**Hand-over after the visit to the switchgear plant**

They want a driverless pallet stacker to bring parts pallets from store to assembly line. Other plants have the same need; plan for 150 trucks a year.

**Load**
- 1,500 kg at 600 mm from the fork heel; loads up to 1,400 mm high, pallet included.
- Three-runner pallets of 1,000 x 1,200 mm, taken from the 1,000 mm side. Each has two openings, from 72.5 to 355 mm off the middle, 100 mm high and open to the floor.
- They stand on the floor or on stands up to 750 mm high. A stand has rails under the runners only, with nothing between them down to the floor.

**Work**
- 12 pallets an hour, 100 m each way, 4 hours between charges. It charges without an operator.
- At least 1.1 m/s on the straight; floor to highest stand within 15 s, fully loaded.
- Stops and lifts to ±20 mm.

**Site**
- Turns with its pallet in a 2,800 mm aisle.
- At most 1,050 mm wide, 2,300 mm high and 1,800 mm long with forks; at most 850 kg empty, for their goods lift.
- Indoors, 5 to 40 °C, concrete floor with falls up to 2% and dips up to 4 mm.
- Reflector strips for laser navigation are already up, from 1,800 to 2,300 mm above the floor.

**People**
- Staff walk the same aisles. ISO 3691-4 and EN 1175 apply.
- Staff must be able to stop the truck, choose its mode and read its state at the truck itself.
- A 200 N push by hand on the navigation sensor must not spoil its aim.

---

Positions are x across the truck, y from the rear edge of the body (forks toward +y) and z from the floor.

**1. The legs enter the pallet with the forks**

A counterbalanced truck can't do this. Even with its front wheels right under the heel, the load asks 1,500 x 0.6 = 900 kg m. An 850 kg truck with about 650 mm of body behind the heel gives 553 at the very most. Legs outside the pallet would make it about 1,000 + 2 x (110 + 20) = 1,260 mm wide, which is over the limit.

So two fixed legs run inside the pallet's openings, and channel-shaped forks wrap over them. The legs reach from 18 to 78 mm above the floor. The lowered forks have their tops at 90, under the 100 mm opening. The load's centre is at y = 635 and the load rollers at 685, so the load stays between the axles.

The forks are 180 mm wide, centred 240 mm off the middle. Centring them in the openings would put them at 214; I take the wider track for roll stability. That leaves 25 mm to the outer runner, and 57 at the tapered tips. At 250 mm only 15 would be left, and a truck that stops 20 off would rub the runner.

On this track an inner load roller lifts at 0.77 m/s² sideways, against 0.80 at 250 mm. The controller therefore allows 0.48 in bends: full speed up to 14° of steering, 0.75 m/s at 45° and 0.65 at 90°.

**2. One steered wheel, turning about the rollers**

Two driven wheels steering by their speed difference would turn about their own axle and drag the fixed load rollers sideways. Swivelling rollers don't fit a 100 mm opening. One steered wheel at y = -205 with ±110° can turn the truck about the point midway between the rollers. The swept radii are 1,126 mm to the signal lamp and √(550² + 500²) = 743 to the pallet's far corner.

**3. The traction motor stays on the frame**

The 1,570 W motor stands upright on the steering axis, above a bought 28:1 wheel gearbox, so no traction cable twists. The price is that 90° of steering turns the wheel by 90/28 = 3.2°, which the control must correct.

- Rated force: 125 N m / 0.115 m = 1,087 N. With 2% rolling resistance (assumed) and a 2% fall, 2,250 kg asks 883 N.
- Speed: 3,000 rpm / 28 on a 230 mm tyre gives 1.29 m/s.
- Brake: 8 N m x 28 / 0.115 m = 1.9 kN, against 0.44 kN on the 2% fall.

**4. Steering torque**

Laden, the drive wheel bears about 4.8 kN. Scrubbing an 85 mm tyre on the spot asks roughly 0.6 x 4,800 x 0.085 / 4 = 61 N m, more with a long contact patch. A 400 W servo through 35:1 and a 20/123 gear pair gives 230 N m after losses. A crossed roller bearing of 210 mm carries the drive. A switch at the ring gear checks the motor's encoder.

**5. Half a stroke, doubled by chains**

A stand of 750 mm needs the forks above 850. Travel is 900, to 990. A 900 mm ram pushing directly would stand about 2.28 m high when extended, and block part of the navigation sensor's view. A 450 mm ram with two leaf chains stays below the mast cap.

- Force: a 50 mm bore at 190 bar, halved by the chains and less 5%, lifts 17.7 kN. Load and carriage (138 kg, estimated) weigh 16.1 kN.
- Speed: 5 l/min gives up to 85 mm/s at the forks; I count on 80.
- Buckling: the 35 mm rod stands 505 mm out of its gland. π²EI/4L² is about 150 kN, against about 32.

Seat valves hold the load and a burst valve sits in the cylinder's port.

**6. Mast, forks and legs**

- Mast rollers stand 445 mm apart. Each bears 7.36 kN x 0.663 / 0.445 = 11 kN from the load; their static rating is 56 kN. They press the tracks at about 730 MPa. In S355, yielding below the surface would start near 590 and the tracks could take a set; the channels are S460, where it starts near 590 x 460 / 355 = 765.
- Fork root: 7.36 kN x 0.6 m = 4.4 kN m on 41,800 mm³ gives 105 MPa in S355. Two 16 mm ribs under each fork's top plate help to make that section.
- Leg: 8 kN at the roller, 0.7 m from the mast, on solid 110 x 60 bar gives 85 MPa. The rollers are rated 8.8 kN each. With the load 20 mm off centre and its middle 0.9 m up, a 2% cross fall brings one of them 14.7 x (0.02 + 0.02 x 0.9) / 0.48 = 1.2 kN more, 9.2 in all: a miss, which asks for rollers of a higher rating.

**7. Castors that leave the drive its grip**

Two sprung castors steady the body. Each is set to 700 N and adds 214 N/mm. In a 4 mm dip the empty truck's drive wheel falls from about 4.0 to 2.3 kN. Shims of 1 mm set them to the welded frame and follow tyre wear.

**8. Seeing over the load and round the corners**

A portal lifts the navigation lidar's dome to 1,997–2,077 mm, into the reflector band. With forks at 300 mm the tallest load ends at 1,600, below it. Laser scanners sit in both front corners. A contact edge leads the charging block by 20 mm. Forks first, only the tip sensors look along the forks' path, so speed is held to 0.3 m/s.

**9. Energy**

Per hour: 12 lifts of 2.2 kW for 11.3 s, 0.08 kWh; 2,400 m at a mean 294 N and 75% efficiency, 0.26; electronics about 0.13. Four hours take 1.9 kWh of the battery's 3.84 (48 V, 80 Ah). The contacts in the nose stay dead until the charger feeds their contactor.

**10. Leads that move**

The carriage's cable runs in an energy chain of R48 inside the mast. The sensor head's leads climb inside the portal. The hydraulic hose lies still, in one bend. Everything on the cowl ends in one box and one harness, long enough to draw the cowl off and set it down before unplugging.

**Making 150 a year**

- Frame, carriage and portal: laser-cut S355 and S235 plate with sawn S355 bar and S460 channel, welded in jigs and powder-coated. Castings would need patterns for each large piece.
- Mast cap and panels: slotted holes take up the welded mast's width.
- Cowl and head covers: vacuum-formed ABS, trimmed on a router. Walls need draft; an injection tool of this size isn't justified.
- Drive plate, hub, gears, pins, chain wheels: machined steel.
- Bought: motors, gearbox, reducer, bearings, rollers, castors, cylinder, power unit, battery, sensors, controls.

**Assembly and service**

1. Weld and coat the frame; fit load rollers, castors, switches, fan and power panel.
2. Press two dowels into the deck; lift the complete steered drive onto them from below.
3. Fit cylinder, height encoder, chain anchors, posts and battery isolator.
4. Lower the carriage in from above; add crosshead, chains and mast cap.
5. Fit power unit, control panel, battery, scanners, charging block and bumper.
6. Bolt on the portal, slide on the cowl with its panel, then mount the head.

Two release screws free the brake, so a dead truck can be pushed.

**Check against the brief**

- 1,500 kg at 600 mm: lift force, forks and legs met by calculation; load rollers missed off centre on a cross fall. The mast tracks have only 5% in hand against yielding below the surface, so their wear is still to be tested. With the load 20 mm off centre one side bears 7% more, about 755 MPa of 765. Shocks must be added to that sum before release, and wider mast rollers or harder tracks fitted if it passes 765.
- Pallet and 750 mm stand: met, forks from 90 to 990 mm.
- Lift within 15 s: met, about 10 s.
- 1.1 m/s: met, 1.29.
- ±20 mm: to be tested along the travel, sideways and in height. Sideways the forks have 355 - (240 + 90) = 25 mm to the outer runner, only 5 more than the stop may be off, so entry with the truck slightly askew is still to be tested.
- 12 pallets an hour and 4 hours a charge: to be tested; the estimate is half the battery.
- Charging without an operator: provided, to be tested.
- Aisle of 2,800: met, sweeps 1,869.
- Width, height, length: met, 937, 2,077 and 1,606 mm.
- 850 kg: estimated at 750, to be weighed.
- Falls of 2%: drive and brake met by calculation; load rollers missed on a cross fall with the load off centre, so they need a higher rating. Dips of 4 mm: to be tested. Temperature: to be tested.
- Reflector band: met on the level. Tilted by a 2% fall, the beam can leave the strips beyond about 0.197 / 0.02 = 10 m; whether enough of them stand nearer must be worked out from the site's plan.
- ISO 3691-4 and EN 1175: to be tested. On its brake alone the laden truck slows at about 1 m/s², so from full speed it needs 0.85 m on the level and about 1.1 m down a 2% fall. The scanners' stop field therefore reaches 1.7 m ahead at full speed: 1.1, 0.4 for 0.3 s of response (assumed) and 0.2 for errors of measurement.
- Controls at the truck: met, with touchscreen, mode selector and two stop buttons.
- 200 N push: about 10 MPa in the portal's legs; aim to be tested.
- A tall load on high forks hides the reflectors behind it, so the truck must navigate there by those ahead and beside it; whether enough of them are in sight at each high stand is to be checked on site.

design.py (build123d, millimetres) builds the pieces and their assembly, and ends with product, the parts list, where each made piece names the folder of its shop programs. Its other words: bodies: what moves as one, the first standing still; joins: how the copies of a body hold; joints: a tree, each at 0 in the pose drawn; stops: copies that meet at the end of a range; couples: gears, screws, belts and cables; rolls: how it runs on the floor; springs: their two ends; cables: drawn only; order: each copy with the way it comes from, and how far; show: about six seconds of the product at work; along: threaded on before the wire is fixed; carries: the load of its use; yearly: how many are made in a year; spec: the ratings, loads, sizes and flows of such a product; drives: what moves each axis; tools: tool points with their payload; unit: two parts of one bought reducer or screw. Part 1 of 5:

FILE: design.py
"""Driverless pallet stacker, 1500 kg at 600 mm. The cowl faces -y, the forks point to +y; y = 0 is the cowl's rear edge."""

import math
from functools import cache

from build123d import *


# ---- Outline of the body, shared by cowl, band and bumper
HALF_W, NOSE_Y = 429, -361
BOW_R, BOW_ANGLE, CORNER_R = 1300, 15.7, 90
DRAFT = 1.5  # side and top walls, to leave the forming tool

# ---- Cowl and control panel
COWL_T, COWL_TOP, CREASE_R, SEAM = 4, 1485, 12, 0.5  # the seam: what trimmed edges keep clear
BROW_Y, SLOPE = -202, 28  # top edge of the panel, and its lean from upright
NOTCH_Y, NOTCH_Z, NOTCH_R = -68, 1454, 16
VENT_Y, VENT_W = -162, 6
VENTS = [(1289, 14.4, 7, 90, 10), (968, 24, 16, 104, 15), (459, 24, 7, 104, 15)]  # top slot, pitch, count, length, slant
HANDLE_Y, HANDLE_Z, HANDLE_CUT = -145, 1062, (114, 50, 14)
COWL_SCREW_Y, COWL_SCREW_Z, SLEEVE_D, SLEEVE_FLANGE = -42, (337, 800, 1257), 12, (18, 1)
COWL_HOLE = SLEEVE_D + 2  # lets the cowl be set by 1 each way
COWL_PLAY, COWL_REST_X, COWL_REST_R, GUIDE, GUIDE_Y = 1, 130, 20, (40, 90, 6), -120  # what the cowl leans on under a knock
LAMP_X, LAMP_Z, LAMP_LENS, LAMP_SCREW = 197, 1085, (186, 40), 104
RATING_AT, RATING = (-135, 1438), (114, 66, 0.8)
FASCIA_T, FASCIA_HALF, FASCIA_DEEP, FASCIA_BOW, FASCIA_R = 2, 341, 274, 580, 110
FASCIA_GAP, FASCIA_LIP, FASCIA_HEM_Y, TONGUE_HALF = 0.7, 22, -189, 125
FASCIA_SCREWS = [(-113, -168), (113, -168)]
FASCIA_STUDS, FASCIA_STUD_HOLE = [(-329, -90), (-215, -219), (0, -262), (215, -219), (329, -90)], 7  # on its back, through the cowl's ledge
SCREEN_AT, SCREEN, SCREEN_BODY, DISPLAY = (0, -112), (268, 194, 6), (254, 180, 34), (200, 150)
STOPS_AT = [(-275, -48), (275, -48)]
KEY_AT, SELECTOR_AT, RESET_AT, SOUNDER_AT = (-275, -125), (-197, -125), (275, -125), (197, -125)
SWITCH_D, LEGEND_D, LEGEND_T = 22, 60, 1  # IEC 60947-5-1 panel hole, 22.3
KEY_EYE, KEY_EYE_Z, KEY_RING = 5, 37, (24, 1.4)
KEY_RING_SAG = (KEY_EYE - KEY_RING[1]) / 2 - 0.05
ANTENNA_AT, ANTENNA = (40, -169), (124, 58)
ANTENNA_SLOT = 16  # in the top shelf, open to the front, so that the lead leaves with the cowl
COWL_BOX_AT, COWL_BOX, COWL_BOX_STUD = (0, -222), (184, 30, 18), 102  # on the fascia's back: all leads of the cowl end here
COWL_BOX_SOCKETS, COWL_BOX_GLAND, HARNESS_D = [-56 + 15 * k for k in range(10)], -78, 14

# ---- Band, bumper, scanners and charging block
BAND_T, BAND_Z, BAND_TOP, LIP_END_Y = 4, 22, 245, -25
SLOT_X, SLOT_Z, SLOT_TOP, SLOT_R = 197, 86, 168, 10
BUMPER_Z, BUMPER_H, BUMPER_OUT = 20, 30, 40  # the edge leads the charging block by 20: it trips after 6, and gives 14 more
FLOOR_Z, FLOOR_T, BAY_T, BAY_R = 38, 20, 2, 84
SCANNER_AT, SCANNER_W, SCANNER_SCREW = (374, -252), 60, 22  # each sees from straight back, round the outside, to where the two fields cross in front
SOCKET_Y, SOCKET_Z, SOCKET_CUT, SOCKET_SCREW = -186, 205, (44, 22), 29
CHARGE_Z, CHARGE, CHARGE_R, CHARGE_WINDOW = 163, (138, 105, 20), 8, (42, 98)
CHARGE_SCREWS = [(x, y) for x in (-59, 59) for y in (-41, 41)]
CHARGE_SINK, CHARGE_RELIEF, CHARGE_FOOT, CHARGE_CHAMFER = 6, 0.5, 50, 1.5
CONTACT_T, CONTACT_SINK, CONTACT_R = 6, 8, 4.5  # the copper lies 2 below the face: sprung brushes reach it, flat metal does not
POWER_CONTACT, POWER_ROW, POWER_SCREW = (92, 20), 36, 32
PILOT_CONTACT, PILOT_X = (32, 16), 26

# ---- Legs, load rollers and forks
# The spread of 660 suits the three-runner pallet of 1000 x 1200 (EPAL 3), taken from its 1000 side: its openings lie
# from 72.5 to 355 off the middle and are 100 high, the forks from 150 to 330, and their tapered tips end at 298.
FORK_X, FORK_W, FORK_L, FORK_H, FORK_T, FORK_BEND_R = 240, 180, 1130, 58, 6, 8
FORK_LOW, LIFT, RAISED = 90, 900, 175  # top of the lowered forks, travel, and height as drawn
TAPER_L, TIP_HALF, TIP_R, TIP_H = 170, 58, 54, 34
WINDOW_Y, WINDOW = 690, (112, 120)
RIB_T, RIB_H, RIB_FULL, RIB_RUN = 16, 72, 120, 400  # the ribs are deepest at the root, and run out to the fork's depth
RIB_BEVEL, RIB_TOP_BEVEL, FORK_BEVEL = 6, 3, 4  # for the welds at the root and under the fork's top
LEG_W, LEG_H, LEG_Z, LEG_END, LEG_TIP, LEG_TIP_R = 110, 60, 18, 600, 747, 20
TOE_BEVEL = 6  # all round the toe's root; the weld to the leg fills it and is dressed flush
ROLLER_Y, ROLLER_D, ROLLER_W, POCKET, POCKET_R = 685, 80, 85, (89.5, 100), 10.5
RIB_PLAY = 8  # on each side of the leg: 3 for each of the two weldments, and 1.5 as the carriage rolls on its thrust rollers
RIB_X = LEG_W / 2 + RIB_PLAY + RIB_T / 2
PIN_D, PIN_L, PIN_RECESS, SHIM_T = 20, LEG_W - 1, (32, 4), 2  # pin and circlips lie below the sides of the toe
ROLLER_BEARING = (PIN_D, 47, 14)  # 6204

# ---- Mast and chassis
MAST_HALF, MAST_Y, MAST_TOP = 330, -70, 1533
RAIL_W, RAIL_H, RAIL_T = 111, 45, 16
FOOT_BEVEL, PACKER_BEVEL = 10, 10  # the foot is welded through: 5.2 kN m a side give 74 MPa, as in the rail
MAST_FRONT, MAST_REAR, LEG_TOP = MAST_Y - RAIL_W / 2, MAST_Y + RAIL_W / 2, LEG_Z + LEG_H
PACKER_T = MAST_HALF - FORK_X - LEG_W / 2
RAIL_SCREW_X, RAIL_SCREW_Z, CAP_SCREW = 316, (380, 715, 1060, 1365), (46, 9)
MAST_SLOT, WASHER_T = 3, 1.6  # cap and panels span both rails: their slots, under ISO 7089 washers, take up the welded mast's width
BAY_PATH = [(203, -339), (318, -252, BAY_R + BAY_T), (318, MAST_FRONT)]
CHEEK_T, CHEEK_FRONT, CHEEK_REAR, CHEEK_TOP = 20, -300, -30, 830
WING_T, WING_X, WELD_GAP = 20, 190, 0.1
WING_HOLE, CHEEK_ARCH = (340, -166), (52, 50)  # the leads rise in the scanner's blind quarter, and pass out under the cheek
DECK_Z, DECK_T, DECK_FRONT, DECK_REAR, DECK_HALF = 337.5, 20, -332, -40, 218
DECK_TOP = DECK_Z + DECK_T
BULKHEAD_T, BULKHEAD_Y = 20, -48
TIE_T, MID_TIE, TOP_TIE_Z, SPANNER_ROOM = 12, (735, 900), 1390, (56, 130)
TIE_FRONT = MAST_FRONT - TIE_T
TRAY_T, TRAY_FRONT, TRAY_NOTCH = 12, -338, (-285, -160, -274)
SHELF_T, SHELF_TOP, SHELF_FRONT = 12, COWL_TOP - FASCIA_T, -196
ROOF_CUT = SHELF_TOP - SHELF_T - 1
CAP_T, HOIST_X, HOIST_Y, HOIST_HOLE = 12, 268, -45, 17.5  # two M16 eye bolts go in here to hoist the truck; a toe jack takes it under the bay floors
BUFFER, BUFFER_X = (25, 25, 10), 297  # across, high, stud; the upper rollers meet them inside the channels as the ram ends its stroke
GUARD_T = 2
GUARD_PATH = [(MAST_HALF - RAIL_H, MAST_FRONT + GUARD_T), (DECK_HALF, MAST_FRONT + GUARD_T, GUARD_T), (DECK_HALF, BULKHEAD_Y - BULKHEAD_T)]
POST_T, POST_X, POST_Z, POST_TOP, POST_FLANGE_Y = 2, 303, 190, NOTCH_Z - 2, -62

# ---- Lift
BACK_T, BACK_Y, BACK_H, BACK_WINDOW = 20, -5, 470, (220, 170, 190)  # heights on the carriage count from the top of the forks
HEEL_T, HEEL_TOP, HEEL_PLAY, BACK_HALF = 40, 90, (6, 3), 350  # the play: beside the leg, and above it
HEEL_IN, HEEL_OUT = 125, 118  # from the middle of the fork; lowered, the block stays out of the scanner's field
HEEL_LEAD, HEEL_HOLE = (-108, -54), 16  # passes the M8 plug of the tip sensor's lead, clear of the welds
BACK_REAR, HEEL_Y, FORK_TOP = BACK_Y + BACK_T, BACK_Y + HEEL_T, FORK_LOW + RAISED
SIDE_T, SIDE_X, SIDE_FRONT, SIDE_TOP = 20, 225, -110, 515
STUB_D, STUB_COLLAR, STUB_Z = 40, 50, (35, 480)  # 11.3 kN a roller at the rated load, 730 MPa on the track
MAST_ROLLER, MAST_ROLLER_X = (STUB_D, 77.7, 23), 282  # the stubs' ends stay off the rails' webs in a narrow mast, with the carriage rolled
THRUST_D, THRUST_W, THRUST_HEAD, THRUST_STUD, THRUST_WASHER, THRUST_Z = 35, 18, 19.6, 32.5, 4, (125, 370)  # KRE35
THRUST_COLLAR, THRUST_THROW = (20, 14), 1  # turning the eccentric collars sets the rollers to the welded mast, by 2 each way over the pair
THRUST_X = MAST_HALF - RAIL_H - THRUST_D / 2 - 0.6
CHAIN_X, CHAIN_R, CHAIN_T, CHAIN_W = 70, 42, 12, 24  # leaf chain BL446
LUG_T, LUG_Z, LUG = 20, 315, (36, 39)
YOKE_T, YOKE_Z, YOKE_HALF, YOKE_REAR, YOKE_NOSE, RETAINER_T, RETAINER_SCREW = 20, 860, 130, -48, 48, 6, 39
BORE, ROD_D, BARREL_D, BARREL_H, BASE_H, PISTON_H = 50, 35, 60, 575, 50, 35
FOOT_T, FOOT_SCREW, PORT_Z, PORT_D = 12, 42, 395, 16.7  # G3/8 ports
BREATHER_D, BREATHER_H, BREATHER_BORE = 14, 10, 4  # vents the rod side, just under the gland
CROSS_LOW, CROSS_D, CROSS_SEAT, CROSS_SPOT, CROSS_SPOT_D = 1000, 56, 12, 22, 22
CROSS_Z = CROSS_LOW + RAISED / 2
SHEAVE_D, SHEAVE_W, SHEAVE_BEARING = 96, 34, (25, 47, 30)
SHEAVE_GROOVE, SHEAVE_LEAD = CHAIN_W + 2, 2  # ISO 4347: 1.05 x the pin's length at least; the flanges lead the chain in
SHEAVE_MOUTH, BORE_CLIP, BORE_CLIP_GROOVE = 4, (49.5, 1.75, 6.4, 4.4), 1.85  # DIN 472: groove, thickness, lug, back
SHEAVE_X, SHEAVE_FILLET = CHAIN_X - SHEAVE_W / 2, 0.5
PACK_AT, PACK_Z, PACK_SCREW, HOSE_X = (268, -205), 530, 35, 190
PACK_FLANGE, PACK_CORNERS = (124, 120, 6, 30, 36), [(x, y) for x in (-52, 52) for y in (-50, 50)]
HOSE_D, HOSE_BEND = 14, 100  # EN 857 2SC DN6, 400 bar, which may be bent to R75 on its inside; it lies in one bend
KNEE_X = HOSE_X - (PACK_Z - PORT_Z)  # from the knee of the burst valve the hose rises at 45 degrees
HOSE_HOLE = (HOSE_X - 6.5, PACK_Z - 6.5)  # where its bend passes the power panel
WIRE_AT, WIRE_SCREW, WIRE_LUG_Z, WIRE_LUG_T = (-165, -72), 38, 390, 6
LOW_SWITCH, HIGH_SWITCH, PALLET_SWITCH = (-100, 50), (-235, 1455), (70, 25)
SHORT_SENSOR, LONG_SENSOR, SENSING_GAP, TIP_SENSOR_Z = 35, 60, 3, -19
FORK_LEAD, SPLITTER_AT = (FORK_X - FORK_W / 2 + FORK_T + 2.5, -40), (140, 380)  # the lead is laid into the slot between rib and flange from below
CIRCLIP = {20: (19, 1.2, 4, 2.6), 25: (23.9, 1.2, 4.4, 3), 40: (37.5, 1.75, 6, 4.4)}  # DIN 471: groove, thickness, lug, back

# ---- Steered drive and castors
DRIVE_Y, WHEEL_D, WHEEL_W, HUB_D = -205, 230, 85, 190
AXLE_Z = WHEEL_D / 2
HUB_BORE, HUB_WEB, HUB_FILLET, HUB_PILOT, HUB_PCD = 166, 18.5, 5, 50, 75
HUB_LIP, HUB_LIP_D, HUB_SEAT = 3, 198, HUB_D + 0.25  # the tyre is pressed on, up to the lip
PLATE, PLATE_R, PLATE_T = (370, 260), 10, 15
PLATE_Z = DECK_Z - PLATE_T
PLATE_SCREWS = [(x, y) for x in (-165, -85, 85, 165) for y in (-112, 112)]
PLATE_DOWELS, DOWEL_D, DOWEL_PLAY = [(-125, 112), (125, 112)], 10, 0.05  # pressed into the deck; the left one locates the plate
DOWEL_SLOT = 2  # the right one only clocks it, in a slot that lets it stand 1 off each way
SLEW, SLEW_TRACK, SLEW_PCD, SLEW_SINK, SLEW_RELIEF = (90, 210, 25), 147.5, (112, 187), 3, (152, 4.5)
SLEW_Z = PLATE_Z + SLEW_SINK - SLEW[2]
MODULE, RING_TEETH, PINION_TEETH, BACKLASH = 2, 123, 20, 0.12
PINION_X = -MODULE * (RING_TEETH + PINION_TEETH) / 2
RING_W, RING_HUB, RING_PILOT, RING_BORE, RING_SINK, ZERO_R, ZERO_HOLE = 22, (146, 2), 6, 70, 9, 111, 11
RING_Z = SLEW_Z - RING_HUB[1] - RING_W
PINION_W, PINION_BORE, PINION_Z = 24, 16, RING_Z - 1
SPLINE_D, SPLINE_W, SPLINE_ANGLES = 20, 4, (0, 60, 120)  # ISO 14 6 x 16 x 20: 62 MPa on the flanks at the peak of 98 N m
GEARBOX_Z, GEARBOX_PCD, GEARBOX_ANGLES, COUNTER_X = 258, 196, (72, 126, 180, 234, 288), 67
HELICAL_RATIO, BEVEL_RATIO, REDUCER_RATIO = 4, 7, 35
MOTOR_W, MOTOR_H, MOTOR_PILOT, MOTOR_PCD = 110, 143.5, 95, 130
BRAKE_D, BRAKE_H, BRAKE_PCD, BRAKE_LINING, BRAKE_HUB, ENCODER_SCREW = 103, 42.8, 90, (62, 79, 7), (30, 20), 31  # size 08, 8 N m
BRAKE_FLANGE_D, BRAKE_FLANGE_T, BRAKE_FLANGE_PCD, BRAKE_FLANGE_BORE = 108, 9.6, 50, 20
BRAKE_Z = MOTOR_H + BRAKE_FLANGE_T
COUPLING_D, COUPLING_HUB, COUPLING_GAP, COUPLING_Z, JAW_ROOT = 55, 20, 18, 271, 32  # size 24; it bears 0.14 of offset, the four pilots allow 0.1
COUPLING_TOP = COUPLING_Z + 2 * COUPLING_HUB + COUPLING_GAP
REDUCER_H, REDUCER_PILOT, SERVO_W, SERVO_H, SERVO_PCD = 94.5, 60, 60, 97, 70
REDUCER_D, REDUCER_FLANGE, REDUCER_PCD = 80, 88, 96
CASTOR_AT, CASTOR_D, CASTOR_TRAIL = (234, -210), 100, 28
CASTOR_PLATE, CASTOR_SCREWS = (86, 104, 8), [(x, y) for x in (-34, 34) for y in (-42, 42)]
CASTOR_SHIMS, CASTOR_SHIM_T = 3, 1  # each shim adds 210 N: the castor is set to the welded frame, and one comes out for each mm that the tyre wears
CASTOR_TOP = SLOT_TOP - CASTOR_SHIMS * CASTOR_SHIM_T
CASTOR_ARM, CASTOR_SEAT, CASTOR_DROOP, CASTOR_BUMP = 70, 12, 2, 6  # pivot to axle, axle to the springs' seats, and the wheel's travel each way
CASTOR_SPRING, CASTOR_SPRING_AT = (10, 20, 48), (32, 22)  # ISO 10243 extra heavy load, 51 free, 128 N/mm each
CASTOR_ARM_X, CASTOR_EAR = (20.5, 26.5), 11  # arm and crown leave a straight key its way to the four screws
CASTOR_PIVOT, CASTOR_SPRING_Z = (CASTOR_TRAIL - CASTOR_ARM, CASTOR_D / 2), CASTOR_D / 2 + CASTOR_SEAT
CASTOR_RANGE = [round(math.degrees(math.asin(rise / CASTOR_ARM)), 1) for rise in (-CASTOR_DROOP, CASTOR_BUMP)]

# ---- Portal and sensor head
PORTAL_Y, PORTAL_DEEP, PORTAL_T, PORTAL_TOP = -185, 45, 3, 1905
PORTAL_FOOT_T, PORTAL_FOOT, PORTAL_LEG_X = 8, (135, 310), 228
PORTAL_Z, PORTAL_MID = SHELF_TOP + PORTAL_FOOT_T, PORTAL_Y + PORTAL_DEEP / 2
PORTAL_OUTER = [(248, PORTAL_Z), (248, 1607, 8), (156, 1650, 5), (102, PORTAL_TOP)]
PORTAL_ARCH = [(208, PORTAL_Z), (208, 1579, 8), (100, 1655, 20)]
PORTAL_CROTCH = [(73, PORTAL_TOP - 0.5), (97, 1700, 24)]
GUSSET, GUSSET_SLOT_AT = (34, 54), (PORTAL_ARCH[0][0] - 12, PORTAL_Z + 20)
PORTAL_SCREW_X, PORTAL_SCREW_Y = (152, 290), (-175, -151)
HEAD_Y, HEAD_PLATE_T, HEAD_T, CARRIER_T = -243, 8, 3, 5
HEAD_Z = PORTAL_TOP + HEAD_PLATE_T
HEAD_R, HOOD_TOP, BOWL_R, BOWL_LOW, BOWL_BACK = 131, 98, 97, -98, 57  # heights count from the seam between hood and bowl
HOOD = [(HEAD_R, SEAM), (126, 45, 20), (109, HOOD_TOP, 8), (56, HOOD_TOP, 6), (44, 113, 5), (0, 113)]
HEAD_SLOTS, HEAD_SLOT_R, HEAD_SLOT_D, BOWL_LEAD, CARRIER_LEAD = 24, 120, 6, (10, 30, 44), (68, 15)
SIGNAL_Y, SIGNAL_Z, SIGNAL_D, SIGNAL_SCREWS = -124, 9, 76, [(-14, -96), (14, -96)]
HEAD_SCREWS = [(x, PORTAL_MID - HEAD_Y) for x in (-42, -14, 14, 42)]
HEAD_LEAD = (87.5, -170)
HOOD_SCREWS = [(x, y) for x in (-78, 78) for y in (-52, 52)]
LIDAR_W, LIDAR_H, LIDAR_SCREW, LIDAR_DOME = 106, 79, 40, (74, 80)
CRADLE_T, CRADLE_W, CRADLE_Y, CRADLE_REACH, CRADLE_CORNER, DIP = 3, 90, (-325, -263), 70, 16, 40
CRADLE_SCREWS = [(x, y) for x in (-60, 60) for y in (-60, -42)]
CAMERA_AT, CAMERA_SCREWS, SPOT_AT, SPOT_SCREWS = (-362, 1695), (30, 65), (-362, 1622), (85, 125)

# ---- Electrics
PANEL_T, PANEL_HALF = 6, 328
PANEL_Y = MAST_FRONT - PANEL_T
BATTERY, STRAP_X, STRAP_T, STRAP_SCREW_Y = (598, 165, 280), 170, 3, -324
BATTERY_Y, BATTERY_Z = -140, MID_TIE[0] + TRAY_T
BATTERY_SCREWS, BATTERY_PLUG_Z = [(-180, 795), (-265, 795)], 985
BATTERY_PLUGS = [(1, -190), (-1, -244), (-1, -220)]  # end and y of plus, minus and CAN
ISOLATOR_AT, ISOLATOR, ISOLATOR_NECK, ISOLATOR_SCREW, ISOLATOR_POLE = (376, -44), (64, 48, 55), 24, 24, 16  # on the right post, outside the cowl
BATTERY_GRIP_X, BATTERY_EYE_X = 85, 130  # from its middle; it hangs on a hoist by both eyes before it is drawn off the tray
FAN_AT, FAN_W, FAN_T, FAN_PITCH, GRILLE_T = (-215, 440), 80, 25, 71.5, 1.6
POWER_GEAR = {  # x, z, width, height, depth, sockets
    "Traction drive": (-248, 495, 120, 190, 65, 9),
    "Steering drive": (118, 450, 90, 130, 45, 5),
    "Field box": (0, 585, 336, 30, 25, 21),
    "Minus block": (140, 680, 108, 60, 45, 6),
    "Fuse holder": (-255, 680, 90, 70, 60, 0),
    "Main contactor": (-148, 680, 60, 70, 60, 0),
    "Pump contactor": (-54, 680, 60, 70, 60, 0),
    "Charge contactor": (40, 680, 60, 70, 60, 0),
}
CONTROL_GEAR = {
    "Converter": (-250, 1125, 110, 120, 55, 8),
    "Precharge relay": (-280, 1275, 60, 70, 30, 3),
    "Safety controller": (-100, 1125, 170, 100, 60, 12),
    "Vehicle computer": (105, 1125, 190, 120, 55, 9),
    "Network switch": (262, 1125, 90, 110, 55, 6),
    "Radio": (80, 1270, 90, 70, 30, 2),
    "Harness socket": (234, 1250, 144, 70, 25, 9),
}
HARNESS_PLUG_AT, HARNESS_PLUG = (40, 14), (50, 28, 44)  # on that base, within reach from the side once the cowl is drawn forward
GEAR = POWER_GEAR | CONTROL_GEAR
STUDDED = [name for name in GEAR if not GEAR[name][5]]
TERMINALS = {"Traction drive": 5, "Minus block": 6}  # so many of the sockets are shrouded screw terminals for 25 mm2, in a row of their own
FUSE_STUD, CONTACTOR_STUD, LINK_PITCH, LINK_T = 30, 17, 60, 3
PANEL_LEAD, DECK_LEAD, LOOP_AT = (-88, 535), (-204, -108), (204, 1034)  # where the leads of the mast pass through
PANEL_HOLE, HEAD_HOLE, CARRIER_HOLE, WING_BORE, FOOT_HOLE, DECK_HOLE = 30, 18, 24, 28, 22, 16  # each passes an M12 plug; its slit grommet goes in after
LOOP_SIZE, LOOP_BEND, LOOP_OFF, LOOP_LOW = 15, 48, 12, 510  # energy chain 15 x 15, R48: 8 diameters of the flexing cable in it
LOOP_FIXED_Z, LOOP_MOVING_Z, LOOP_SCREWS = 965, 400, [(0, 18), (0, 32)]
STUD_Z, LUG_L, BOOT_W, BOOT_L, ANCHOR_H = 12, 38, 22, 22, 55
BOARD_AT, BOARD, BOARD_STANDOFF = (-150, 1275), (160, 100, 1.6), 10
BOARD_HOLES = [(x, y) for x in (-75, 0, 75) for y in (-45, 45)]
BOARD_PLUGS = {  # no two are alike
    "supply": (-60, -42), "bus": (-16, -42), "field inputs": (18, -42), "high switch": (46, -42),
    "stop loop": (-58, 42), "field outputs": (-30, 42), "sounder": (10, 42), "front lamps": (27, 42), "head lamps": (50, 42),
}

# ---- Threads and screws
PITCH = {3: 0.5, 4: 0.7, 5: 0.8, 6: 1, 8: 1.25, 10: 1.5, 12: 1.75, 16: 1.5, 20: 1.5}
CLEAR = {3: 3.4, 4: 4.5, 5: 5.5, 6: 6.6, 8: 9, 10: 11, 12: 13.5}
CAP_HEAD = {3: 5.5, 4: 7, 5: 8.5, 6: 10, 8: 13, 10: 16, 12: 18}
BUTTON_HEAD = {4: 7.6, 5: 9.5, 6: 10.5, 8: 14}
NUT = {4: (7, 3.2), 6: (10, 5.2), 8: (13, 6.8), 12: (18, 10.8)}
CLINCH_HOLE = 8.7

# ---- Cut edges that a hand can meet are broken before the coat; small pieces are tumbled
EDGE_BREAK = 0.4

CUT = Mode.SUBTRACT
ON_BASE = (Align.CENTER, Align.CENTER, Align.MIN)
SIDES = (-1, 1)


# ---- Sketching and feature helpers
def sin(degrees):
    return math.sin(math.radians(degrees))


def cos(degrees):
    return math.cos(math.radians(degrees))


def tan(degrees):
    return math.tan(math.radians(degrees))


def circle_of(d, angles):
    return [(d / 2 * cos(a), d / 2 * sin(a)) for a in angles]


def flipped(points):
    """The same corners on the other side of x = 0, in reverse order."""
    return [(-p[0], *p[1:]) for p in reversed(points)]


def outline(*corners):
    """A face through corners (x, y) or (x, y, radius)."""
    points, runs = [Vector(*c[:2]) for c in corners], []
    for k, (p, corner) in enumerate(zip(points, corners)):
        if len(corner) == 2:
            runs.append([p])
            continue
        a, b = (points[k - 1] - p).normalized(), (points[(k + 1) % len(points)] - p).normalized()
        half, r = a.get_angle(b) / 2, corner[2]
        runs.append([p + a * (r / tan(half)), p + (a + b).normalized() * (r / sin(half) - r), p + b * (r / tan(half))])
    edges = []
    for run, following in zip(runs, runs[1:] + runs[:1]):
        edges += [Edge.make_three_point_arc(*run)] if len(run) == 3 else []
        edges.append(Edge.make_line(run[-1], following[0]))
    face = Face(Wire(edges))
    return face if face.normal_at().Z > 0 else -face


def shifted(path, by):
    """An open path of corners, moved sideways to its left."""
    points = [Vector(*c[:2]) for c in path]
    ways = [(b - a).normalized() for a, b in zip(points, points[1:])]
    out = []
    for p, corner, a, b in zip(points, path, ways[:1] + ways, ways + ways[-1:]):
        q = p + Vector(-a.Y - b.Y, a.X + b.X) * (by / (1 + a.dot(b)))
        out.append((q.X, q.Y, *(r - by * math.copysign(1, a.cross(b).Z) for r in corner[2:])))
    return out


def strip(path, t):
    """The section of bent sheet that lies to the left of a path."""
    return outline(*path, *reversed(shifted(path, t)))


def half_section(*corners):
    """A turned piece's half section through (diameter, z) corners."""
    return Plane.XZ * outline(*[(c[0] / 2, *c[1:]) for c in corners])


def span(x0, x1, y0, y1, mode=Mode.ADD, r=0):
    with Locations(((x0 + x1) / 2, (y0 + y1) / 2)):
        RectangleRounded(abs(x1 - x0), abs(y1 - y0), r, mode=mode) if r else Rectangle(abs(x1 - x0), abs(y1 - y0), mode=mode)


def holes(d, points):
    with Locations(*points):
        Circle(d / 2, mode=CUT)


def mast_slots(d, points):
    with Locations(*points):
        SlotCenterToCenter(MAST_SLOT, d, mode=CUT)


def block(x0, x1, y0, y1, z0, z1, mode=Mode.ADD):
    with Locations(((x0 + x1) / 2, (y0 + y1) / 2, (z0 + z1) / 2)):
        Box(abs(x1 - x0), abs(y1 - y0), abs(z1 - z0), mode=mode)


def pad(w, h, r, z0, z1, at=((0, 0),), mode=Mode.ADD, on=Plane.XY):
    """Rounded rectangles from z0 up to z1."""
    for x, y in at:
        face = outline(*[(x + a * w / 2, y + b * h / 2, r) for a, b in ((-1, -1), (1, -1), (1, 1), (-1, 1))])
        extrude(on.offset(z0) * face, z1 - z0, dir=on.z_dir, mode=mode)


def disc(d, z0, z1, at=((0, 0),), mode=Mode.ADD, on=Plane.XY):
    """Cylinders from z0 to z1."""
    with Locations(*[Location(on) * Pos(x, y, (z0 + z1) / 2) for x, y in at]):
        Cylinder(d / 2, abs(z1 - z0), mode=mode)


def bore(d, z0, z1, at=((0, 0),), on=Plane.XY):
    disc(d, z0, z1, at, CUT, on)


def toward(point, way):
    return Location(Plane(point, z_dir=way))


@cache
def tapped_room(d, depth):
    core, end = round(d - PITCH[d], 1), depth + 3 * PITCH[d]
    with BuildPart() as room:
        revolve(half_section((0, 0), (d, 0), (d, -depth), (core, -depth), (core, -end), (0, -end - core / 2 / tan(59))), Axis.Z)
    return room.part


def blind_taps(d, depth, places):
    with Locations(*places):
        add(tapped_room(d, depth), mode=CUT)


def gear_outline(teeth):
    """Involute spur teeth of 20 degrees, one tooth on +x."""
    pitch = MODULE * teeth / 2
    base, tip, root = pitch * cos(20), pitch + MODULE, pitch - 1.25 * MODULE

    def half_tooth(r):
        roll = math.acos(min(base / r, 1))
        return math.degrees((math.pi * MODULE - 2 * BACKLASH) / 4 / pitch + tan(20) - math.radians(20) - math.tan(roll) + roll)

    start = max(base, root + 0.35 * MODULE)
    flank = [(r, half_tooth(r)) for r in (start, (start + tip) / 2, tip)]
    foot = (root, flank[0][1] + math.degrees(0.25 * MODULE / root))
    edges = []
    for k in range(teeth):
        up = [Vector(r * cos(360 * k / teeth - a), r * sin(360 * k / teeth - a)) for r, a in (foot, *flank)]
        down = [Vector(r * cos(360 * k / teeth + a), r * sin(360 * k / teeth + a)) for r, a in (*flank[::-1], foot, (root, 360 / teeth - foot[1]))]
        edges += [Edge.make_line(*up[:2]), Edge.make_three_point_arc(*up[1:]), Edge.make_line(up[3], down[0])]
        edges += [Edge.make_three_point_arc(*down[:3]), Edge.make_line(*down[2:4]), Edge.make_line(*down[3:])]
    return Face(Wire(edges))


# ---- Datums
APEX_Y = NOSE_Y - BOW_R * (1 / cos(BOW_ANGLE) - 1)
CORNER_X = (HALF_W + APEX_Y * tan(DRAFT)) / (1 - tan(BOW_ANGLE) * tan(DRAFT))
PANEL = Plane((0, BROW_Y, COWL_TOP), x_dir=(1, 0, 0), z_dir=(0, -cos(SLOPE), sin(SLOPE)))
ROOF = Plane((0, BROW_Y, COWL_TOP), x_dir=(1, 0, 0), z_dir=(0, -sin(DRAFT), cos(DRAFT)))
LAMP_ANGLE, LAMP_SCREW_ANGLE = math.degrees(math.asin(LAMP_X / BOW_R)), math.degrees(LAMP_SCREW / BOW_R)


def wall_x(y):
    return HALF_W + y * tan(DRAFT)


def body_path(inset=0, rear=0):
    right = [(CORNER_X, APEX_Y + CORNER_X * tan(BOW_ANGLE), CORNER_R), (wall_x(rear), rear)]
    return shifted([*flipped(right), (0, APEX_Y, BOW_R), *right], inset)


def on_wall(side, y, z):
    """The plane of a side wall, facing out."""
    return Plane((side * wall_x(y), y, z), x_dir=(sin(DRAFT), side * cos(DRAFT), 0), z_dir=(side * cos(DRAFT), -sin(DRAFT), 0))


def on_bow(angle, z):
    """The plane that touches the bowed front, facing out."""
    return Plane((BOW_R * sin(angle), NOSE_Y + BOW_R * (1 - cos(angle)), z), x_dir=(cos(angle), sin(angle), 0), z_dir=(sin(angle), -cos(angle), 0))


def aimed(at):
    """The face of a unit that looks forward and down."""
    return Plane((0, *at), x_dir=(1, 0, 0), z_dir=(0, -cos(DIP), -sin(DIP)))


def cradle_holes():
    return [(y + s * cos(DIP), z + s * sin(DIP)) for (y, z), along in ((CAMERA_AT, CAMERA_SCREWS), (SPOT_AT, SPOT_SCREWS)) for s in along]


def cowl_rests():
    reach = BOW_R - COWL_T - COWL_PLAY - COWL_REST_R
    return [(s * COWL_REST_X, NOSE_Y + BOW_R - math.sqrt(reach**2 - COWL_REST_X**2)) for s in SIDES]


def scanner_holes():
    return [(SCANNER_AT[0] + x, SCANNER_AT[1] + y) for x, y in circle_of(2 * SCANNER_SCREW, (45, 225))]


def fan_holes():
    return [(a * FAN_PITCH / 2, b * FAN_PITCH / 2) for a in SIDES for b in SIDES]


def loop_holes(z):
    return [(LOOP_AT[0] + x, z + up) for x, up in LOOP_SCREWS]


def splitter_holes():
    return [(SPLITTER_AT[0], SPLITTER_AT[1] + s * 20) for s in SIDES]


def ears(name):
    _, _, w, h, _, _ = GEAR[name]
    return [(x, b * (h / 2 + 6)) for x in ((-w / 2 + 10, w / 2 - 10) if w >= 100 else (0,)) for b in SIDES]


def sockets(name):
    _, _, w, h, _, count = GEAR[name]
    rows = [n for n in (TERMINALS.get(name, 0), count - TERMINALS.get(name, 0)) if n]
    return [(w * (k + 0.5) / n - w / 2, 15 + 30 * row - h / 2) for row, n in enumerate(rows) for k in range(n)]


def gear_holes(gear):
    return [(gear[name][0] + x, gear[name][1] + z) for name in gear for x, z in ears(name)]


# ---- Cowl and its panel
def cowl_body(inset=0, rear=0, bottom=BAND_TOP + SEAM):
    with BuildPart() as body:
        extrude(Plane.XY.offset(bottom) * outline(*body_path(inset, rear)), COWL_TOP + 50 - bottom)
        split(bisect_by=PANEL.offset(-inset), keep=Keep.BOTTOM)
        split(bisect_by=ROOF.offset(-inset), keep=Keep.BOTTOM)
        creases = body.faces().filter_by(PANEL).edges() + body.faces().filter_by(ROOF).edges()
        fillet({e for e in creases if e.center().Y < rear - 10}, CREASE_R - inset)
    return body.part


def fascia_outline(grow=0, top=30):
    with BuildSketch() as shape:
        span(-FASCIA_HALF - grow, FASCIA_HALF + grow, -FASCIA_DEEP - 50, top)
        with Locations((0, FASCIA_BOW - FASCIA_DEEP)):
            Circle(FASCIA_BOW + grow, mode=Mode.INTERSECT, align=Align.CENTER)
        fillet(shape.vertices().group_by(Axis.Y)[0], FASCIA_R + grow)
    return shape.sketch


def vent_slots():
    return [((VENT_Y, top - k * pitch), length, slant) for top, pitch, count, length, slant in VENTS for k in range(count)]


def lamp_screw_planes():
    return [on_bow(side * LAMP_ANGLE + end * LAMP_SCREW_ANGLE, LAMP_Z) for side in SIDES for end in SIDES]


@cache
def make_cowl():
    with BuildPart() as cowl:
        add(cowl_body())
        add(cowl_body(COWL_T, 5, BAND_TOP - 5), mode=CUT)
        extrude(PANEL.offset(1) * fascia_outline(-FASCIA_LIP), -8, mode=CUT)  # opening behind the fascia
        extrude(PANEL.offset(1) * fascia_outline(FASCIA_GAP), -1 - FASCIA_T, mode=CUT)  # its rebate
        block(-FASCIA_HALF - FASCIA_GAP, FASCIA_HALF + FASCIA_GAP, BROW_Y - 20, 10, ROOF_CUT, COWL_TOP + 20, CUT)  # the mast comes through
        with BuildSketch(Plane.YZ):
            add(outline((NOTCH_Y, NOTCH_Z + 60), (NOTCH_Y, NOTCH_Z, 6), (0, NOTCH_Z, NOTCH_R), (0, NOTCH_Z - 40), (20, NOTCH_Z - 40), (20, NOTCH_Z + 60)))
            for at, length, slant in vent_slots():
                with Locations(at):
                    SlotOverall(length, VENT_W, rotation=slant)
            with Locations((HANDLE_Y, HANDLE_Z)):
                RectangleRounded(*HANDLE_CUT)
        extrude(amount=HALF_W + 10, both=True, mode=CUT)
        for side in SIDES:
            with BuildSketch(on_bow(side * LAMP_ANGLE, LAMP_Z)):
                SlotOverall(LAMP_LENS[0] + 1, LAMP_LENS[1] + 1)
            extrude(amount=12, both=True, mode=CUT)
            for z in COWL_SCREW_Z:
                bore(COWL_HOLE, -6, 2, on=on_wall(side, COWL_SCREW_Y, z))
        for plane in lamp_screw_planes():
            bore(CLEAR[4], -6, 2, on=plane)
        bore(FASCIA_STUD_HOLE, -6, 0, FASCIA_STUDS, PANEL)
    return cowl.part


@cache
def make_fascia():
    foot = PANEL.from_local_coords((0, -FASCIA_DEEP - 5))
    section = strip([(TIE_FRONT - 2, COWL_TOP), (BROW_Y, COWL_TOP, 2 * FASCIA_T), (foot.Y, foot.Z)], FASCIA_T)
    with BuildPart() as fascia:
        extrude(Plane.YZ * section, FASCIA_HALF, both=True)
        with BuildSketch(PANEL):
            span(-FASCIA_HALF - 10, FASCIA_HALF + 10, -FASCIA_DEEP - 10, -50)
            add(fascia_outline(), mode=CUT)
            with Locations(SCREEN_AT):
                RectangleRounded(SCREEN_BODY[0] + 1, SCREEN_BODY[1] + 1, 2)
            with Locations(*STOPS_AT, KEY_AT, SELECTOR_AT, RESET_AT):
                Circle((SWITCH_D + 0.3) / 2)
            with Locations(SOUNDER_AT):
                Circle(6.15)
        extrude(amount=FASCIA_T + 1, both=True, mode=CUT)
        with BuildSketch(Plane.XY.offset(COWL_TOP)):
            for side in SIDES:  # clear of the portal's feet
                span(side * TONGUE_HALF, side * (FASCIA_HALF + 20), FASCIA_HEM_Y, MAST_FRONT, r=3)
            with Locations(*FASCIA_SCREWS):
                Circle(CLEAR[6] / 2)
            with Locations(ANTENNA_AT):
                Circle(7)
        extrude(amount=FASCIA_T + 1, both=True, mode=CUT)
    return fascia.part


@cache
def make_rating_plate():
    with BuildPart() as plate:
        pad(*RATING[:2], 3, 0, RATING[2])
    return plate.part


@cache
def post_shape():
    rear, top = MAST_REAR + POST_T, POST_TOP
    wall = [(POST_X, rear), (wall_x(rear) - COWL_T, rear, 2 * POST_T), (wall_x(POST_FLANGE_Y) - COWL_T, POST_FLANGE_Y)]
    lid = [(rear, top - 20), (rear, top, 2 * POST_T), (NOTCH_Y - 6, top)]
    with BuildPart() as post:
        extrude(Plane.XY.offset(POST_Z) * strip(wall[::-1], POST_T), top - 8 - POST_Z)
        extrude(Plane.YZ.offset(MAST_HALF + 3) * strip(lid, POST_T), HALF_W - MAST_HALF - 15)
        bore(CLEAR[6], -rear - 1, -rear + 3, [(RAIL_SCREW_X, z) for z in RAIL_SCREW_Z], Plane.XZ)
        for z in COWL_SCREW_Z:
            bore(CLINCH_HOLE, -8, 0, on=on_wall(1, COWL_SCREW_Y, z))
    return post.part


@cache
def make_right_post():
    x, y = ISOLATOR_AT
    with BuildPart() as post:
        add(post_shape())
        bore(ISOLATOR_NECK + 0.5, POST_TOP - POST_T, POST_TOP, [ISOLATOR_AT])
        bore(CLEAR[5], POST_TOP - POST_T, POST_TOP, [(x + s * ISOLATOR_SCREW, y) for s in SIDES])
    return post.part


@cache
def make_left_post():
    with BuildPart() as post:
        add(mirror(post_shape(), Plane.YZ, mode=Mode.PRIVATE))
    return post.part


# ---- Band and scanner bays
@cache
def make_band():
    slot_end = on_bow(math.degrees(math.asin(SLOT_X / BOW_R)), 0)
    near, far = slot_end.from_local_coords((0, 0, 60)), slot_end.from_local_coords((0, 0, -60))
    slot = [(near.X, near.Y), (HALF_W + 10, near.Y), (HALF_W + 10, 10), (far.X, 10), (far.X, far.Y)]
    socket = on_wall(-1, SOCKET_Y, SOCKET_Z)
    with BuildPart() as band:
        extrude(Plane.XY.offset(BAND_Z) * strip(body_path(), BAND_T), BAND_TOP - BAND_Z)
        for corners in (slot, flipped(slot)):
            extrude(Plane.XY.offset(SLOT_Z) * outline(*corners), SLOT_TOP - SLOT_Z, mode=CUT)
        fillet([e for e in band.edges() if abs(e.center().Z - SLOT_Z) < 0.1 and abs(abs(e.center().X) - SLOT_X) < BAND_T], SLOT_R)
        block(-HALF_W - 10, HALF_W + 10, LIP_END_Y, 10, 0, SLOT_Z + 1, CUT)
        pad(*CHARGE_WINDOW, 6, -10, 5, [(s * PILOT_X, 0) for s in SIDES], CUT, on_bow(0, CHARGE_Z))
        bore(4, -10, 5, CHARGE_SCREWS, on_bow(0, CHARGE_Z))
        pad(*SOCKET_CUT, 5, -6, 2, mode=CUT, on=socket)
        bore(4, -6, 2, [(s * SOCKET_SCREW, 0) for s in SIDES], socket)
    return band.part


@cache
def make_wing():
    with BuildPart() as wing:
        with BuildSketch():
            add(outline(*body_path(BAND_T + WELD_GAP, MAST_REAR - 2)))
            span(-HALF_W, WING_X, NOSE_Y, 0, CUT)
            span(0, MAST_HALF + CHEEK_T, MAST_FRONT, 0, CUT)
            holes(8, [(CASTOR_AT[0] + x, CASTOR_AT[1] + y) for x, y in CASTOR_SCREWS])
            holes(WING_BORE, [WING_HOLE])
        extrude(amount=WING_T)
    return wing.part


@cache
def make_bay_floor():
    inner = shifted(BAY_PATH, BAY_T)
    with BuildPart() as floor:
        with BuildSketch():
            add(outline(*body_path(BAND_T + WELD_GAP, LIP_END_Y)))
            add(outline((inner[0][0], NOSE_Y), *inner, (MAST_HALF + CHEEK_T, MAST_FRONT), (MAST_HALF + CHEEK_T, 0), (HALF_W, 0), (HALF_W, NOSE_Y)), mode=Mode.INTERSECT)
            holes(CLEAR[4], scanner_holes())
        extrude(amount=FLOOR_T)
    return floor.part


@cache
def make_bay_wall():
    with BuildPart() as wall:
        extrude(strip(BAY_PATH, BAY_T), SLOT_TOP - FLOOR_Z - FLOOR_T)
    return wall.part


@cache
def make_cowl_guide():
    half, high = GUIDE[0] / 2, GUIDE[1]
    with BuildPart() as guide:
        extrude(outline((-half, 0), (half, 0), (half, high, 10), (-half, high, 10)), GUIDE[2])
    return guide.part


@cache
def make_charge_block():
    w, h, t = CHARGE
    floor = t - CONTACT_SINK
    with BuildPart() as body:
        pad(w, h, CHARGE_R, -3, t)
        chamfer(body.edges().group_by(Axis.Z)[-1], CHARGE_CHAMFER)
        bore(2 * BOW_R, -h, h, [(0, -BOW_R)], Plane.XZ)  # the feet lie on the band
        block(-CHARGE_FOOT, CHARGE_FOOT, -h, h, -3, CHARGE_RELIEF, CUT)
        pad(POWER_CONTACT[0] + 0.4, POWER_CONTACT[1] + 0.4, CONTACT_R, floor, t, [(0, s * POWER_ROW) for s in SIDES], CUT)
        pad(PILOT_CONTACT[0] + 0.4, PILOT_CONTACT[1] + 0.4, CONTACT_R, floor, t, [(s * PILOT_X, 0) for s in SIDES], CUT)
        bore(CLEAR[6], -3, t, [(a * POWER_SCREW, b * POWER_ROW) for a in SIDES for b in SIDES])
        bore(CLEAR[4], -3, t, [(s * PILOT_X, 0) for s in SIDES])
        bore(CLEAR[4], -3, t, CHARGE_SCREWS)
        bore(8, t - CHARGE_SINK, t, CHARGE_SCREWS)
    return body.part


def contact(size, d, screws):
    with BuildPart() as plate:
        pad(*size, CONTACT_R, 0, CONTACT_T)
        with Locations(*[(x, 0, CONTACT_T) for x in screws]):
            CounterSinkHole(CLEAR[d] / 2, 1.12 * d, counter_sink_angle=90)
    return plate.part


@cache
def make_power_contact():
    return contact(POWER_CONTACT, 6, (-POWER_SCREW, POWER_SCREW))


@cache
def make_pilot_contact():
    return contact(PILOT_CONTACT, 4, (0,))


# ---- Chassis and mast
@cache
def make_leg():
    with BuildPart() as leg:
        block(-LEG_W / 2, LEG_W / 2, MAST_FRONT, LEG_END, 0, LEG_H)
    return leg.part


@cache
def make_leg_toe():
    half, pin = LEG_W / 2, [(ROLLER_Y, ROLLER_D / 2 - LEG_Z)]
    with BuildPart() as toe:
        extrude(outline((-half, LEG_END), (half, LEG_END), (half, LEG_TIP, LEG_TIP_R), (-half, LEG_TIP, LEG_TIP_R)), LEG_H)
        chamfer(toe.edges().group_by(Axis.Y)[0], TOE_BEVEL)
        pad(*POCKET, POCKET_R, 0, LEG_H, [(0, ROLLER_Y)], CUT)
        bore(PIN_D, -half, half, pin, Plane.YZ)
        for side in SIDES:
            bore(PIN_RECESS[0], side * (half - PIN_RECESS[1]), side * half, pin, Plane.YZ)
    return toe.part


@cache
def make_packer():
    """Lies with its face on z = 0 against the leg, bevelled on its three free edges for the weld."""
    with BuildPart() as packer:
        Box(RAIL_W, LEG_H, PACKER_T, align=ON_BASE)
        face = packer.edges().group_by(Axis.Z)[0]
        chamfer(face - [face.sort_by(Axis.Y)[-1]], PACKER_BEVEL)
    return packer.part


@cache
def make_rail():
    with BuildPart() as rail:
        with BuildSketch():
            span(-RAIL_W / 2, RAIL_W / 2, 0, RAIL_H)
            span(RAIL_T - RAIL_W / 2, RAIL_W / 2 - RAIL_T, RAIL_T, RAIL_H, CUT)
        extrude(amount=MAST_TOP - LEG_TOP)
        for side in SIDES:
            edge = side * RAIL_W / 2
            extrude(Plane.XZ * outline((edge, 0), (edge, FOOT_BEVEL), (edge - side * FOOT_BEVEL, 0)), RAIL_H, both=True, mode=CUT)
        extrude(Plane.YZ * outline((0, 0), (FOOT_BEVEL, 0), (0, FOOT_BEVEL)), RAIL_W / 2, both=True, mode=CUT)
        blind_taps(6, 8, [toward((s * RAIL_W / 2, MAST_HALF - RAIL_SCREW_X, z - LEG_TOP), (s, 0, 0)) for s in SIDES for z in RAIL_SCREW_Z])
        blind_taps(8, 20, [Pos(s * CAP_SCREW[0], CAP_SCREW[1], MAST_TOP - LEG_TOP) for s in SIDES])
    return rail.part

@cache
def make_cheek():
    step = SLOT_TOP + WING_T
    half, arch = CHEEK_ARCH[0] / 2, step + CHEEK_ARCH[1]
    with BuildPart() as cheek:
        with BuildSketch():
            add(outline((CHEEK_REAR, LEG_Z), (CHEEK_REAR, CHEEK_TOP, 10), (CHEEK_FRONT, CHEEK_TOP, 20), (CHEEK_FRONT, step), (MAST_FRONT, step), (MAST_FRONT, LEG_Z)))
            holes(FAN_W - 6, [FAN_AT])
            holes(CLEAR[10], [(PACK_AT[1] + s * PACK_SCREW, PACK_Z) for s in SIDES])
            holes(CLEAR[8], BATTERY_SCREWS)
            span(-280, -190, 610, 650, CUT, 15)  # cable ways
            add(outline((WING_HOLE[1] - half, step), (WING_HOLE[1] + half, step), (WING_HOLE[1] + half, arch, 15), (WING_HOLE[1] - half, arch, 15)), mode=CUT)
        extrude(amount=CHEEK_T)
        blind_taps(4, 12, [Pos(FAN_AT[0] + y, FAN_AT[1] + z) * Rot(180, 0, 0) for y, z in fan_holes()])
    return cheek.part


@cache
def make_bulkhead():
    inside = FORK_X - LEG_W / 2
    right = [(inside, LEG_Z + 12), (inside, LEG_TOP), (DECK_HALF, LEG_TOP), (DECK_HALF, DECK_Z)]
    with BuildPart() as bulkhead:
        with BuildSketch():
            add(outline(*right, *flipped(right)))
            holes(12, [LOW_SWITCH])
        extrude(amount=BULKHEAD_T)
    return bulkhead.part


@cache
def make_deck():
    right = [(200, DECK_FRONT), (MAST_HALF, CHEEK_FRONT), (MAST_HALF, MAST_FRONT), (DECK_HALF, MAST_FRONT, 6), (DECK_HALF, DECK_REAR, 6)]
    motors = [(128, 18, 8), (70, 18, 8), (70, 70, 12), (-70, 70, 12), (-70, 48, 6), (PINION_X - 48, 48, 10)]
    motors += [(PINION_X - 48, -56, 10), (-70, -56, 8), (-70, -82, 10), (70, -82, 10), (70, -18, 8), (128, -18, 8)]
    with BuildPart() as deck:
        with BuildSketch():
            add(outline(*right, *flipped(right)))
            with Locations(*cowl_rests()):
                Circle(COWL_REST_R)
            with Locations((0, DRIVE_Y)):
                add(outline(*motors), mode=CUT)
                holes(12, PLATE_SCREWS)
                holes(DOWEL_D, PLATE_DOWELS)
            holes(10, [(s * FOOT_SCREW, MAST_Y) for s in SIDES])
            holes(DECK_HOLE, [DECK_LEAD])
            holes(6, [(WIRE_AT[0] + s * WIRE_SCREW, WIRE_AT[1]) for s in SIDES])
        extrude(amount=DECK_T)
    return deck.part


@cache
def make_gear_guard():
    """Shuts the way from the mast to the steering gears."""
    with BuildPart() as guard:
        extrude(strip(GUARD_PATH, GUARD_T), DECK_Z - LEG_TOP)
    return guard.part


@cache
def make_mid_tie():
    with BuildPart() as tie:
        with BuildSketch():
            span(-MAST_HALF, MAST_HALF, *MID_TIE)
            with Locations(*[(s * CHAIN_X, MID_TIE[1]) for s in SIDES]):  # round the nuts that set the chains
                RectangleRounded(*SPANNER_ROOM, 10, mode=CUT)
        extrude(amount=TIE_T)
    return tie.part


@cache
def make_top_tie():
    with BuildPart() as tie:
        with BuildSketch():
            span(-MAST_HALF, MAST_HALF, TOP_TIE_Z, MAST_TOP)
            holes(12, [HIGH_SWITCH])
        extrude(amount=TIE_T)
    return tie.part


@cache
def make_battery_tray():
    front, rear, inner = TRAY_NOTCH
    right = [(200, TRAY_FRONT), (MAST_HALF, CHEEK_FRONT - 5), (MAST_HALF, TIE_FRONT)]
    with BuildPart() as tray:
        with BuildSketch():
            add(outline(*right, *flipped(right)))
            with Locations(*cowl_rests()):
                Circle(COWL_REST_R)
            span(-MAST_HALF - 20, inner, front, rear, CUT, 8)  # cable way
            holes(8, [(s * STRAP_X, STRAP_SCREW_Y) for s in SIDES])
        extrude(amount=TRAY_T)
    return tray.part


@cache
def make_battery_strap():
    front, top = BATTERY_Y - BATTERY[1], BATTERY[2]
    with BuildPart() as strap:
        extrude(Plane.YZ * strip([(TRAY_FRONT + 1, 0), (front, 0, 2 * STRAP_T), (front, top, STRAP_T), (front + 45, top)], STRAP_T), 15, both=True)
        bore(CLEAR[8], 0, STRAP_T, [(0, STRAP_SCREW_Y)])
    return strap.part


@cache
def make_top_shelf():
    with BuildPart() as shelf:
        with BuildSketch():
            span(-MAST_HALF, MAST_HALF, SHELF_FRONT, TIE_FRONT)
            for side in SIDES:
                holes(CLEAR[8], [(side * PORTAL_SCREW_X[0], y) for y in PORTAL_SCREW_Y])
                holes(8, [(side * PORTAL_SCREW_X[1], y) for y in PORTAL_SCREW_Y])
                holes(FOOT_HOLE, [(side * PORTAL_LEG_X, HEAD_LEAD[1])])
            holes(6, FASCIA_SCREWS)
            with Locations((ANTENNA_AT[0], SHELF_FRONT)):
                SlotCenterToCenter(2 * (ANTENNA_AT[1] - SHELF_FRONT), ANTENNA_SLOT, rotation=90, mode=CUT)
        extrude(amount=SHELF_T)
    return shelf.part


def cap_holes():
    return [(a * (MAST_HALF - CAP_SCREW[1]), MAST_Y + b * CAP_SCREW[0]) for a in SIDES for b in SIDES]


@cache
def make_mast_cap():
    """Ties the rails together. The carriage plate stays 73 below it, and the carriage's sides stay 28 below it, so that nothing is crushed there."""
    with BuildPart() as cap:
        with BuildSketch():
            span(-MAST_HALF - CAP_T, MAST_HALF + CAP_T, TIE_FRONT, MAST_REAR, r=5)
            mast_slots(CLEAR[8], cap_holes())
            holes(6, [(s * BUFFER_X, MAST_Y) for s in SIDES])
            holes(HOIST_HOLE, [(s * HOIST_X, HOIST_Y) for s in SIDES])
        extrude(amount=CAP_T)
    return cap.part


@cache
def make_yoke():
    nose = MAST_Y + BARREL_D / 2
    right = [(YOKE_HALF, MAST_FRONT), (YOKE_HALF, YOKE_REAR, 20), (YOKE_NOSE, YOKE_REAR), (YOKE_NOSE, nose)]
    with BuildPart() as yoke:
        with BuildSketch():
            add(outline(*right, *flipped(right)))
            with Locations((0, MAST_Y + 30)):
                SlotCenterToCenter(60, BARREL_D + 0.6, rotation=90, mode=CUT)
            holes(13, [(s * CHAIN_X, MAST_Y - CHAIN_R) for s in SIDES])
        extrude(amount=YOKE_T)
        blind_taps(6, 13, [toward((s * RETAINER_SCREW, nose, YOKE_T / 2), (0, 1, 0)) for s in SIDES])
    return yoke.part


@cache
def make_retainer():
    with BuildPart() as retainer:
        with BuildSketch():
            RectangleRounded(2 * YOKE_NOSE, YOKE_T, 3)
            holes(CLEAR[6], [(s * RETAINER_SCREW, 0) for s in SIDES])
        extrude(amount=RETAINER_T)
    return retainer.part


def panel_holes():
    return [(s * RAIL_SCREW_X, z) for z in RAIL_SCREW_Z for s in SIDES]


def panel(z0, z1, gear, more):
    with BuildPart() as plate:
        with BuildSketch():
            span(-PANEL_HALF, PANEL_HALF, z0 + 2, z1 - 2, r=5)
            mast_slots(CLEAR[6], [(x, z) for x, z in panel_holes() if z0 < z < z1])
            holes(4, gear_holes(gear))
            for d, points in more:
                holes(d, points)
        extrude(amount=PANEL_T)
    return plate.part


@cache
def make_power_panel():
    return panel(DECK_TOP + 6, MID_TIE[0] - 2, POWER_GEAR, [(PANEL_HOLE, [HOSE_HOLE, PANEL_LEAD])])


@cache
def make_control_panel():
    board = [(BOARD_AT[0] + x, BOARD_AT[1] + z) for x, z in BOARD_HOLES]
    return panel(MID_TIE[1], TOP_TIE_Z, CONTROL_GEAR, [(3, board), (4, loop_holes(LOOP_FIXED_Z)), (PANEL_HOLE, [LOOP_AT])])


@cache
def make_copper_link():
    """Insulated with epoxy powder, except on the lands under the boots."""
    with BuildPart() as link:
        with BuildSketch():
            RectangleRounded(LINK_PITCH + 24, 24, 4)
            holes(CLEAR[8], [(s * LINK_PITCH / 2, 0) for s in SIDES])
        extrude(amount=LINK_T)
    return link.part


@cache
def make_io_board():
    with BuildPart() as board:
        with BuildSketch():
            Rectangle(*BOARD[:2])
            holes(3.2, BOARD_HOLES)
        extrude(amount=BOARD[2])
    return board.part


def groove(d, z):
    """The corners of a DIN 471 groove that begins at z, for a half section."""
    floor, t = CIRCLIP[round(d)][:2]
    return [(d, z), (floor, z), (floor, z + t + 0.1), (d, z + t + 0.1)]


def both_ends(corners):
    return [(d, -z) for d, z in reversed(corners)] + corners


def roller_pin_corners():
    d, end = PIN_D - 0.03, PIN_L / 2
    return [*groove(d, LEG_W / 2 - PIN_RECESS[1] + 0.1), (d, end - 0.5), (d - 1, end), (0, end)]


@cache
def make_roller_pin():
    with BuildPart() as pin:
        revolve(half_section(*both_ends(roller_pin_corners())), Axis.Z)
    return pin.part


SPACER = (PIN_D + 0.3, 26, ROLLER_W - 2 * ROLLER_BEARING[2])


@cache
def make_roller_spacer():
    with BuildPart() as spacer:
        disc(SPACER[1], 0, SPACER[2])
        bore(SPACER[0], 0, SPACER[2])
    return spacer.part


# ---- Carriage and forks
def fork_tip():
    """Plan of the tapered tip, from the end of the flanges round to the other side."""
    right = [(FORK_W / 2, FORK_L - TAPER_L), (TIP_HALF, FORK_L, TIP_R)]
    return [*right, *flipped(right)]


@cache
def fork_channel():
    half, straight = FORK_W / 2, FORK_L - TAPER_L
    right = [(half, -FORK_H), (half, 0, FORK_BEND_R + FORK_T)]
    with BuildPart() as fork:
        extrude(Plane.XZ * strip([*right, *flipped(right)], FORK_T), straight, dir=(0, 1, 0))
        with BuildSketch():  # the top runs on inside the nose
            add(outline(*shifted(fork_tip(), FORK_T + WELD_GAP)))
            span(-half, half, straight - 20, straight + FORK_T, CUT)
            span(FORK_BEND_R + FORK_T - half + 1, half - FORK_BEND_R - FORK_T - 1, straight, straight + FORK_T)
        extrude(amount=-FORK_T)
        pad(*WINDOW, 6, -FORK_T, 0, [(0, WINDOW_Y - HEEL_Y)], CUT)
    return fork.part


@cache
def make_fork():
    """With its ribs the root has W = 41,800 mm3: 105 MPa at the rated load, 66 in the top weld, and 317 at three times the load."""
    with BuildPart() as fork:
        add(fork_channel())
        extrude(Plane.YZ * outline((0, 0), (0, -FORK_BEVEL), (FORK_BEVEL, 0)), FORK_W / 2, both=True, mode=CUT)
    return fork.part


@cache
def make_fork_nose():
    straight = FORK_L - TAPER_L
    with BuildPart() as nose:
        extrude(strip([(x, y + 1.5 * (len(r) == 0), *r) for x, y, *r in fork_tip()], FORK_T), -FORK_H)
        extrude(Plane.YZ * outline((straight, -FORK_H - 1), (FORK_L + 1, -FORK_H - 1), (FORK_L + 1, -TIP_H), (FORK_L - 70, -TIP_H), (straight + 12, -FORK_H)), FORK_W, both=True, mode=CUT)
        bore(12, -FORK_L - 1, -FORK_L + FORK_T + 1, [(0, TIP_SENSOR_Z)], Plane.XZ)
    return nose.part


@cache
def rib_blank():
    end = FORK_L - TAPER_L
    with BuildPart() as rib:
        extrude(outline((0, -FORK_T), (0, -RIB_H), (RIB_FULL, -RIB_H), (RIB_RUN, -FORK_H), (end - 200, -FORK_H), (end, -FORK_T - 20), (end, -FORK_T)), RIB_T)
    return rib.part


@cache
def make_fork_rib():
    """Bevelled from both sides, and welded through to the heel block before the fork is laid over it. The top bevel clears the fork's bend."""
    with BuildPart() as rib:
        add(rib_blank())
        chamfer(rib.faces().sort_by(Axis.X)[0].edges().filter_by(Axis.Y), RIB_BEVEL)
        for z, inward in ((0, RIB_TOP_BEVEL), (RIB_T, -RIB_TOP_BEVEL)):
            extrude(Plane.YZ * outline((-FORK_T, z), (-FORK_T - RIB_TOP_BEVEL, z), (-FORK_T, z + inward)), FORK_L, both=True, mode=CUT)
    return rib.part
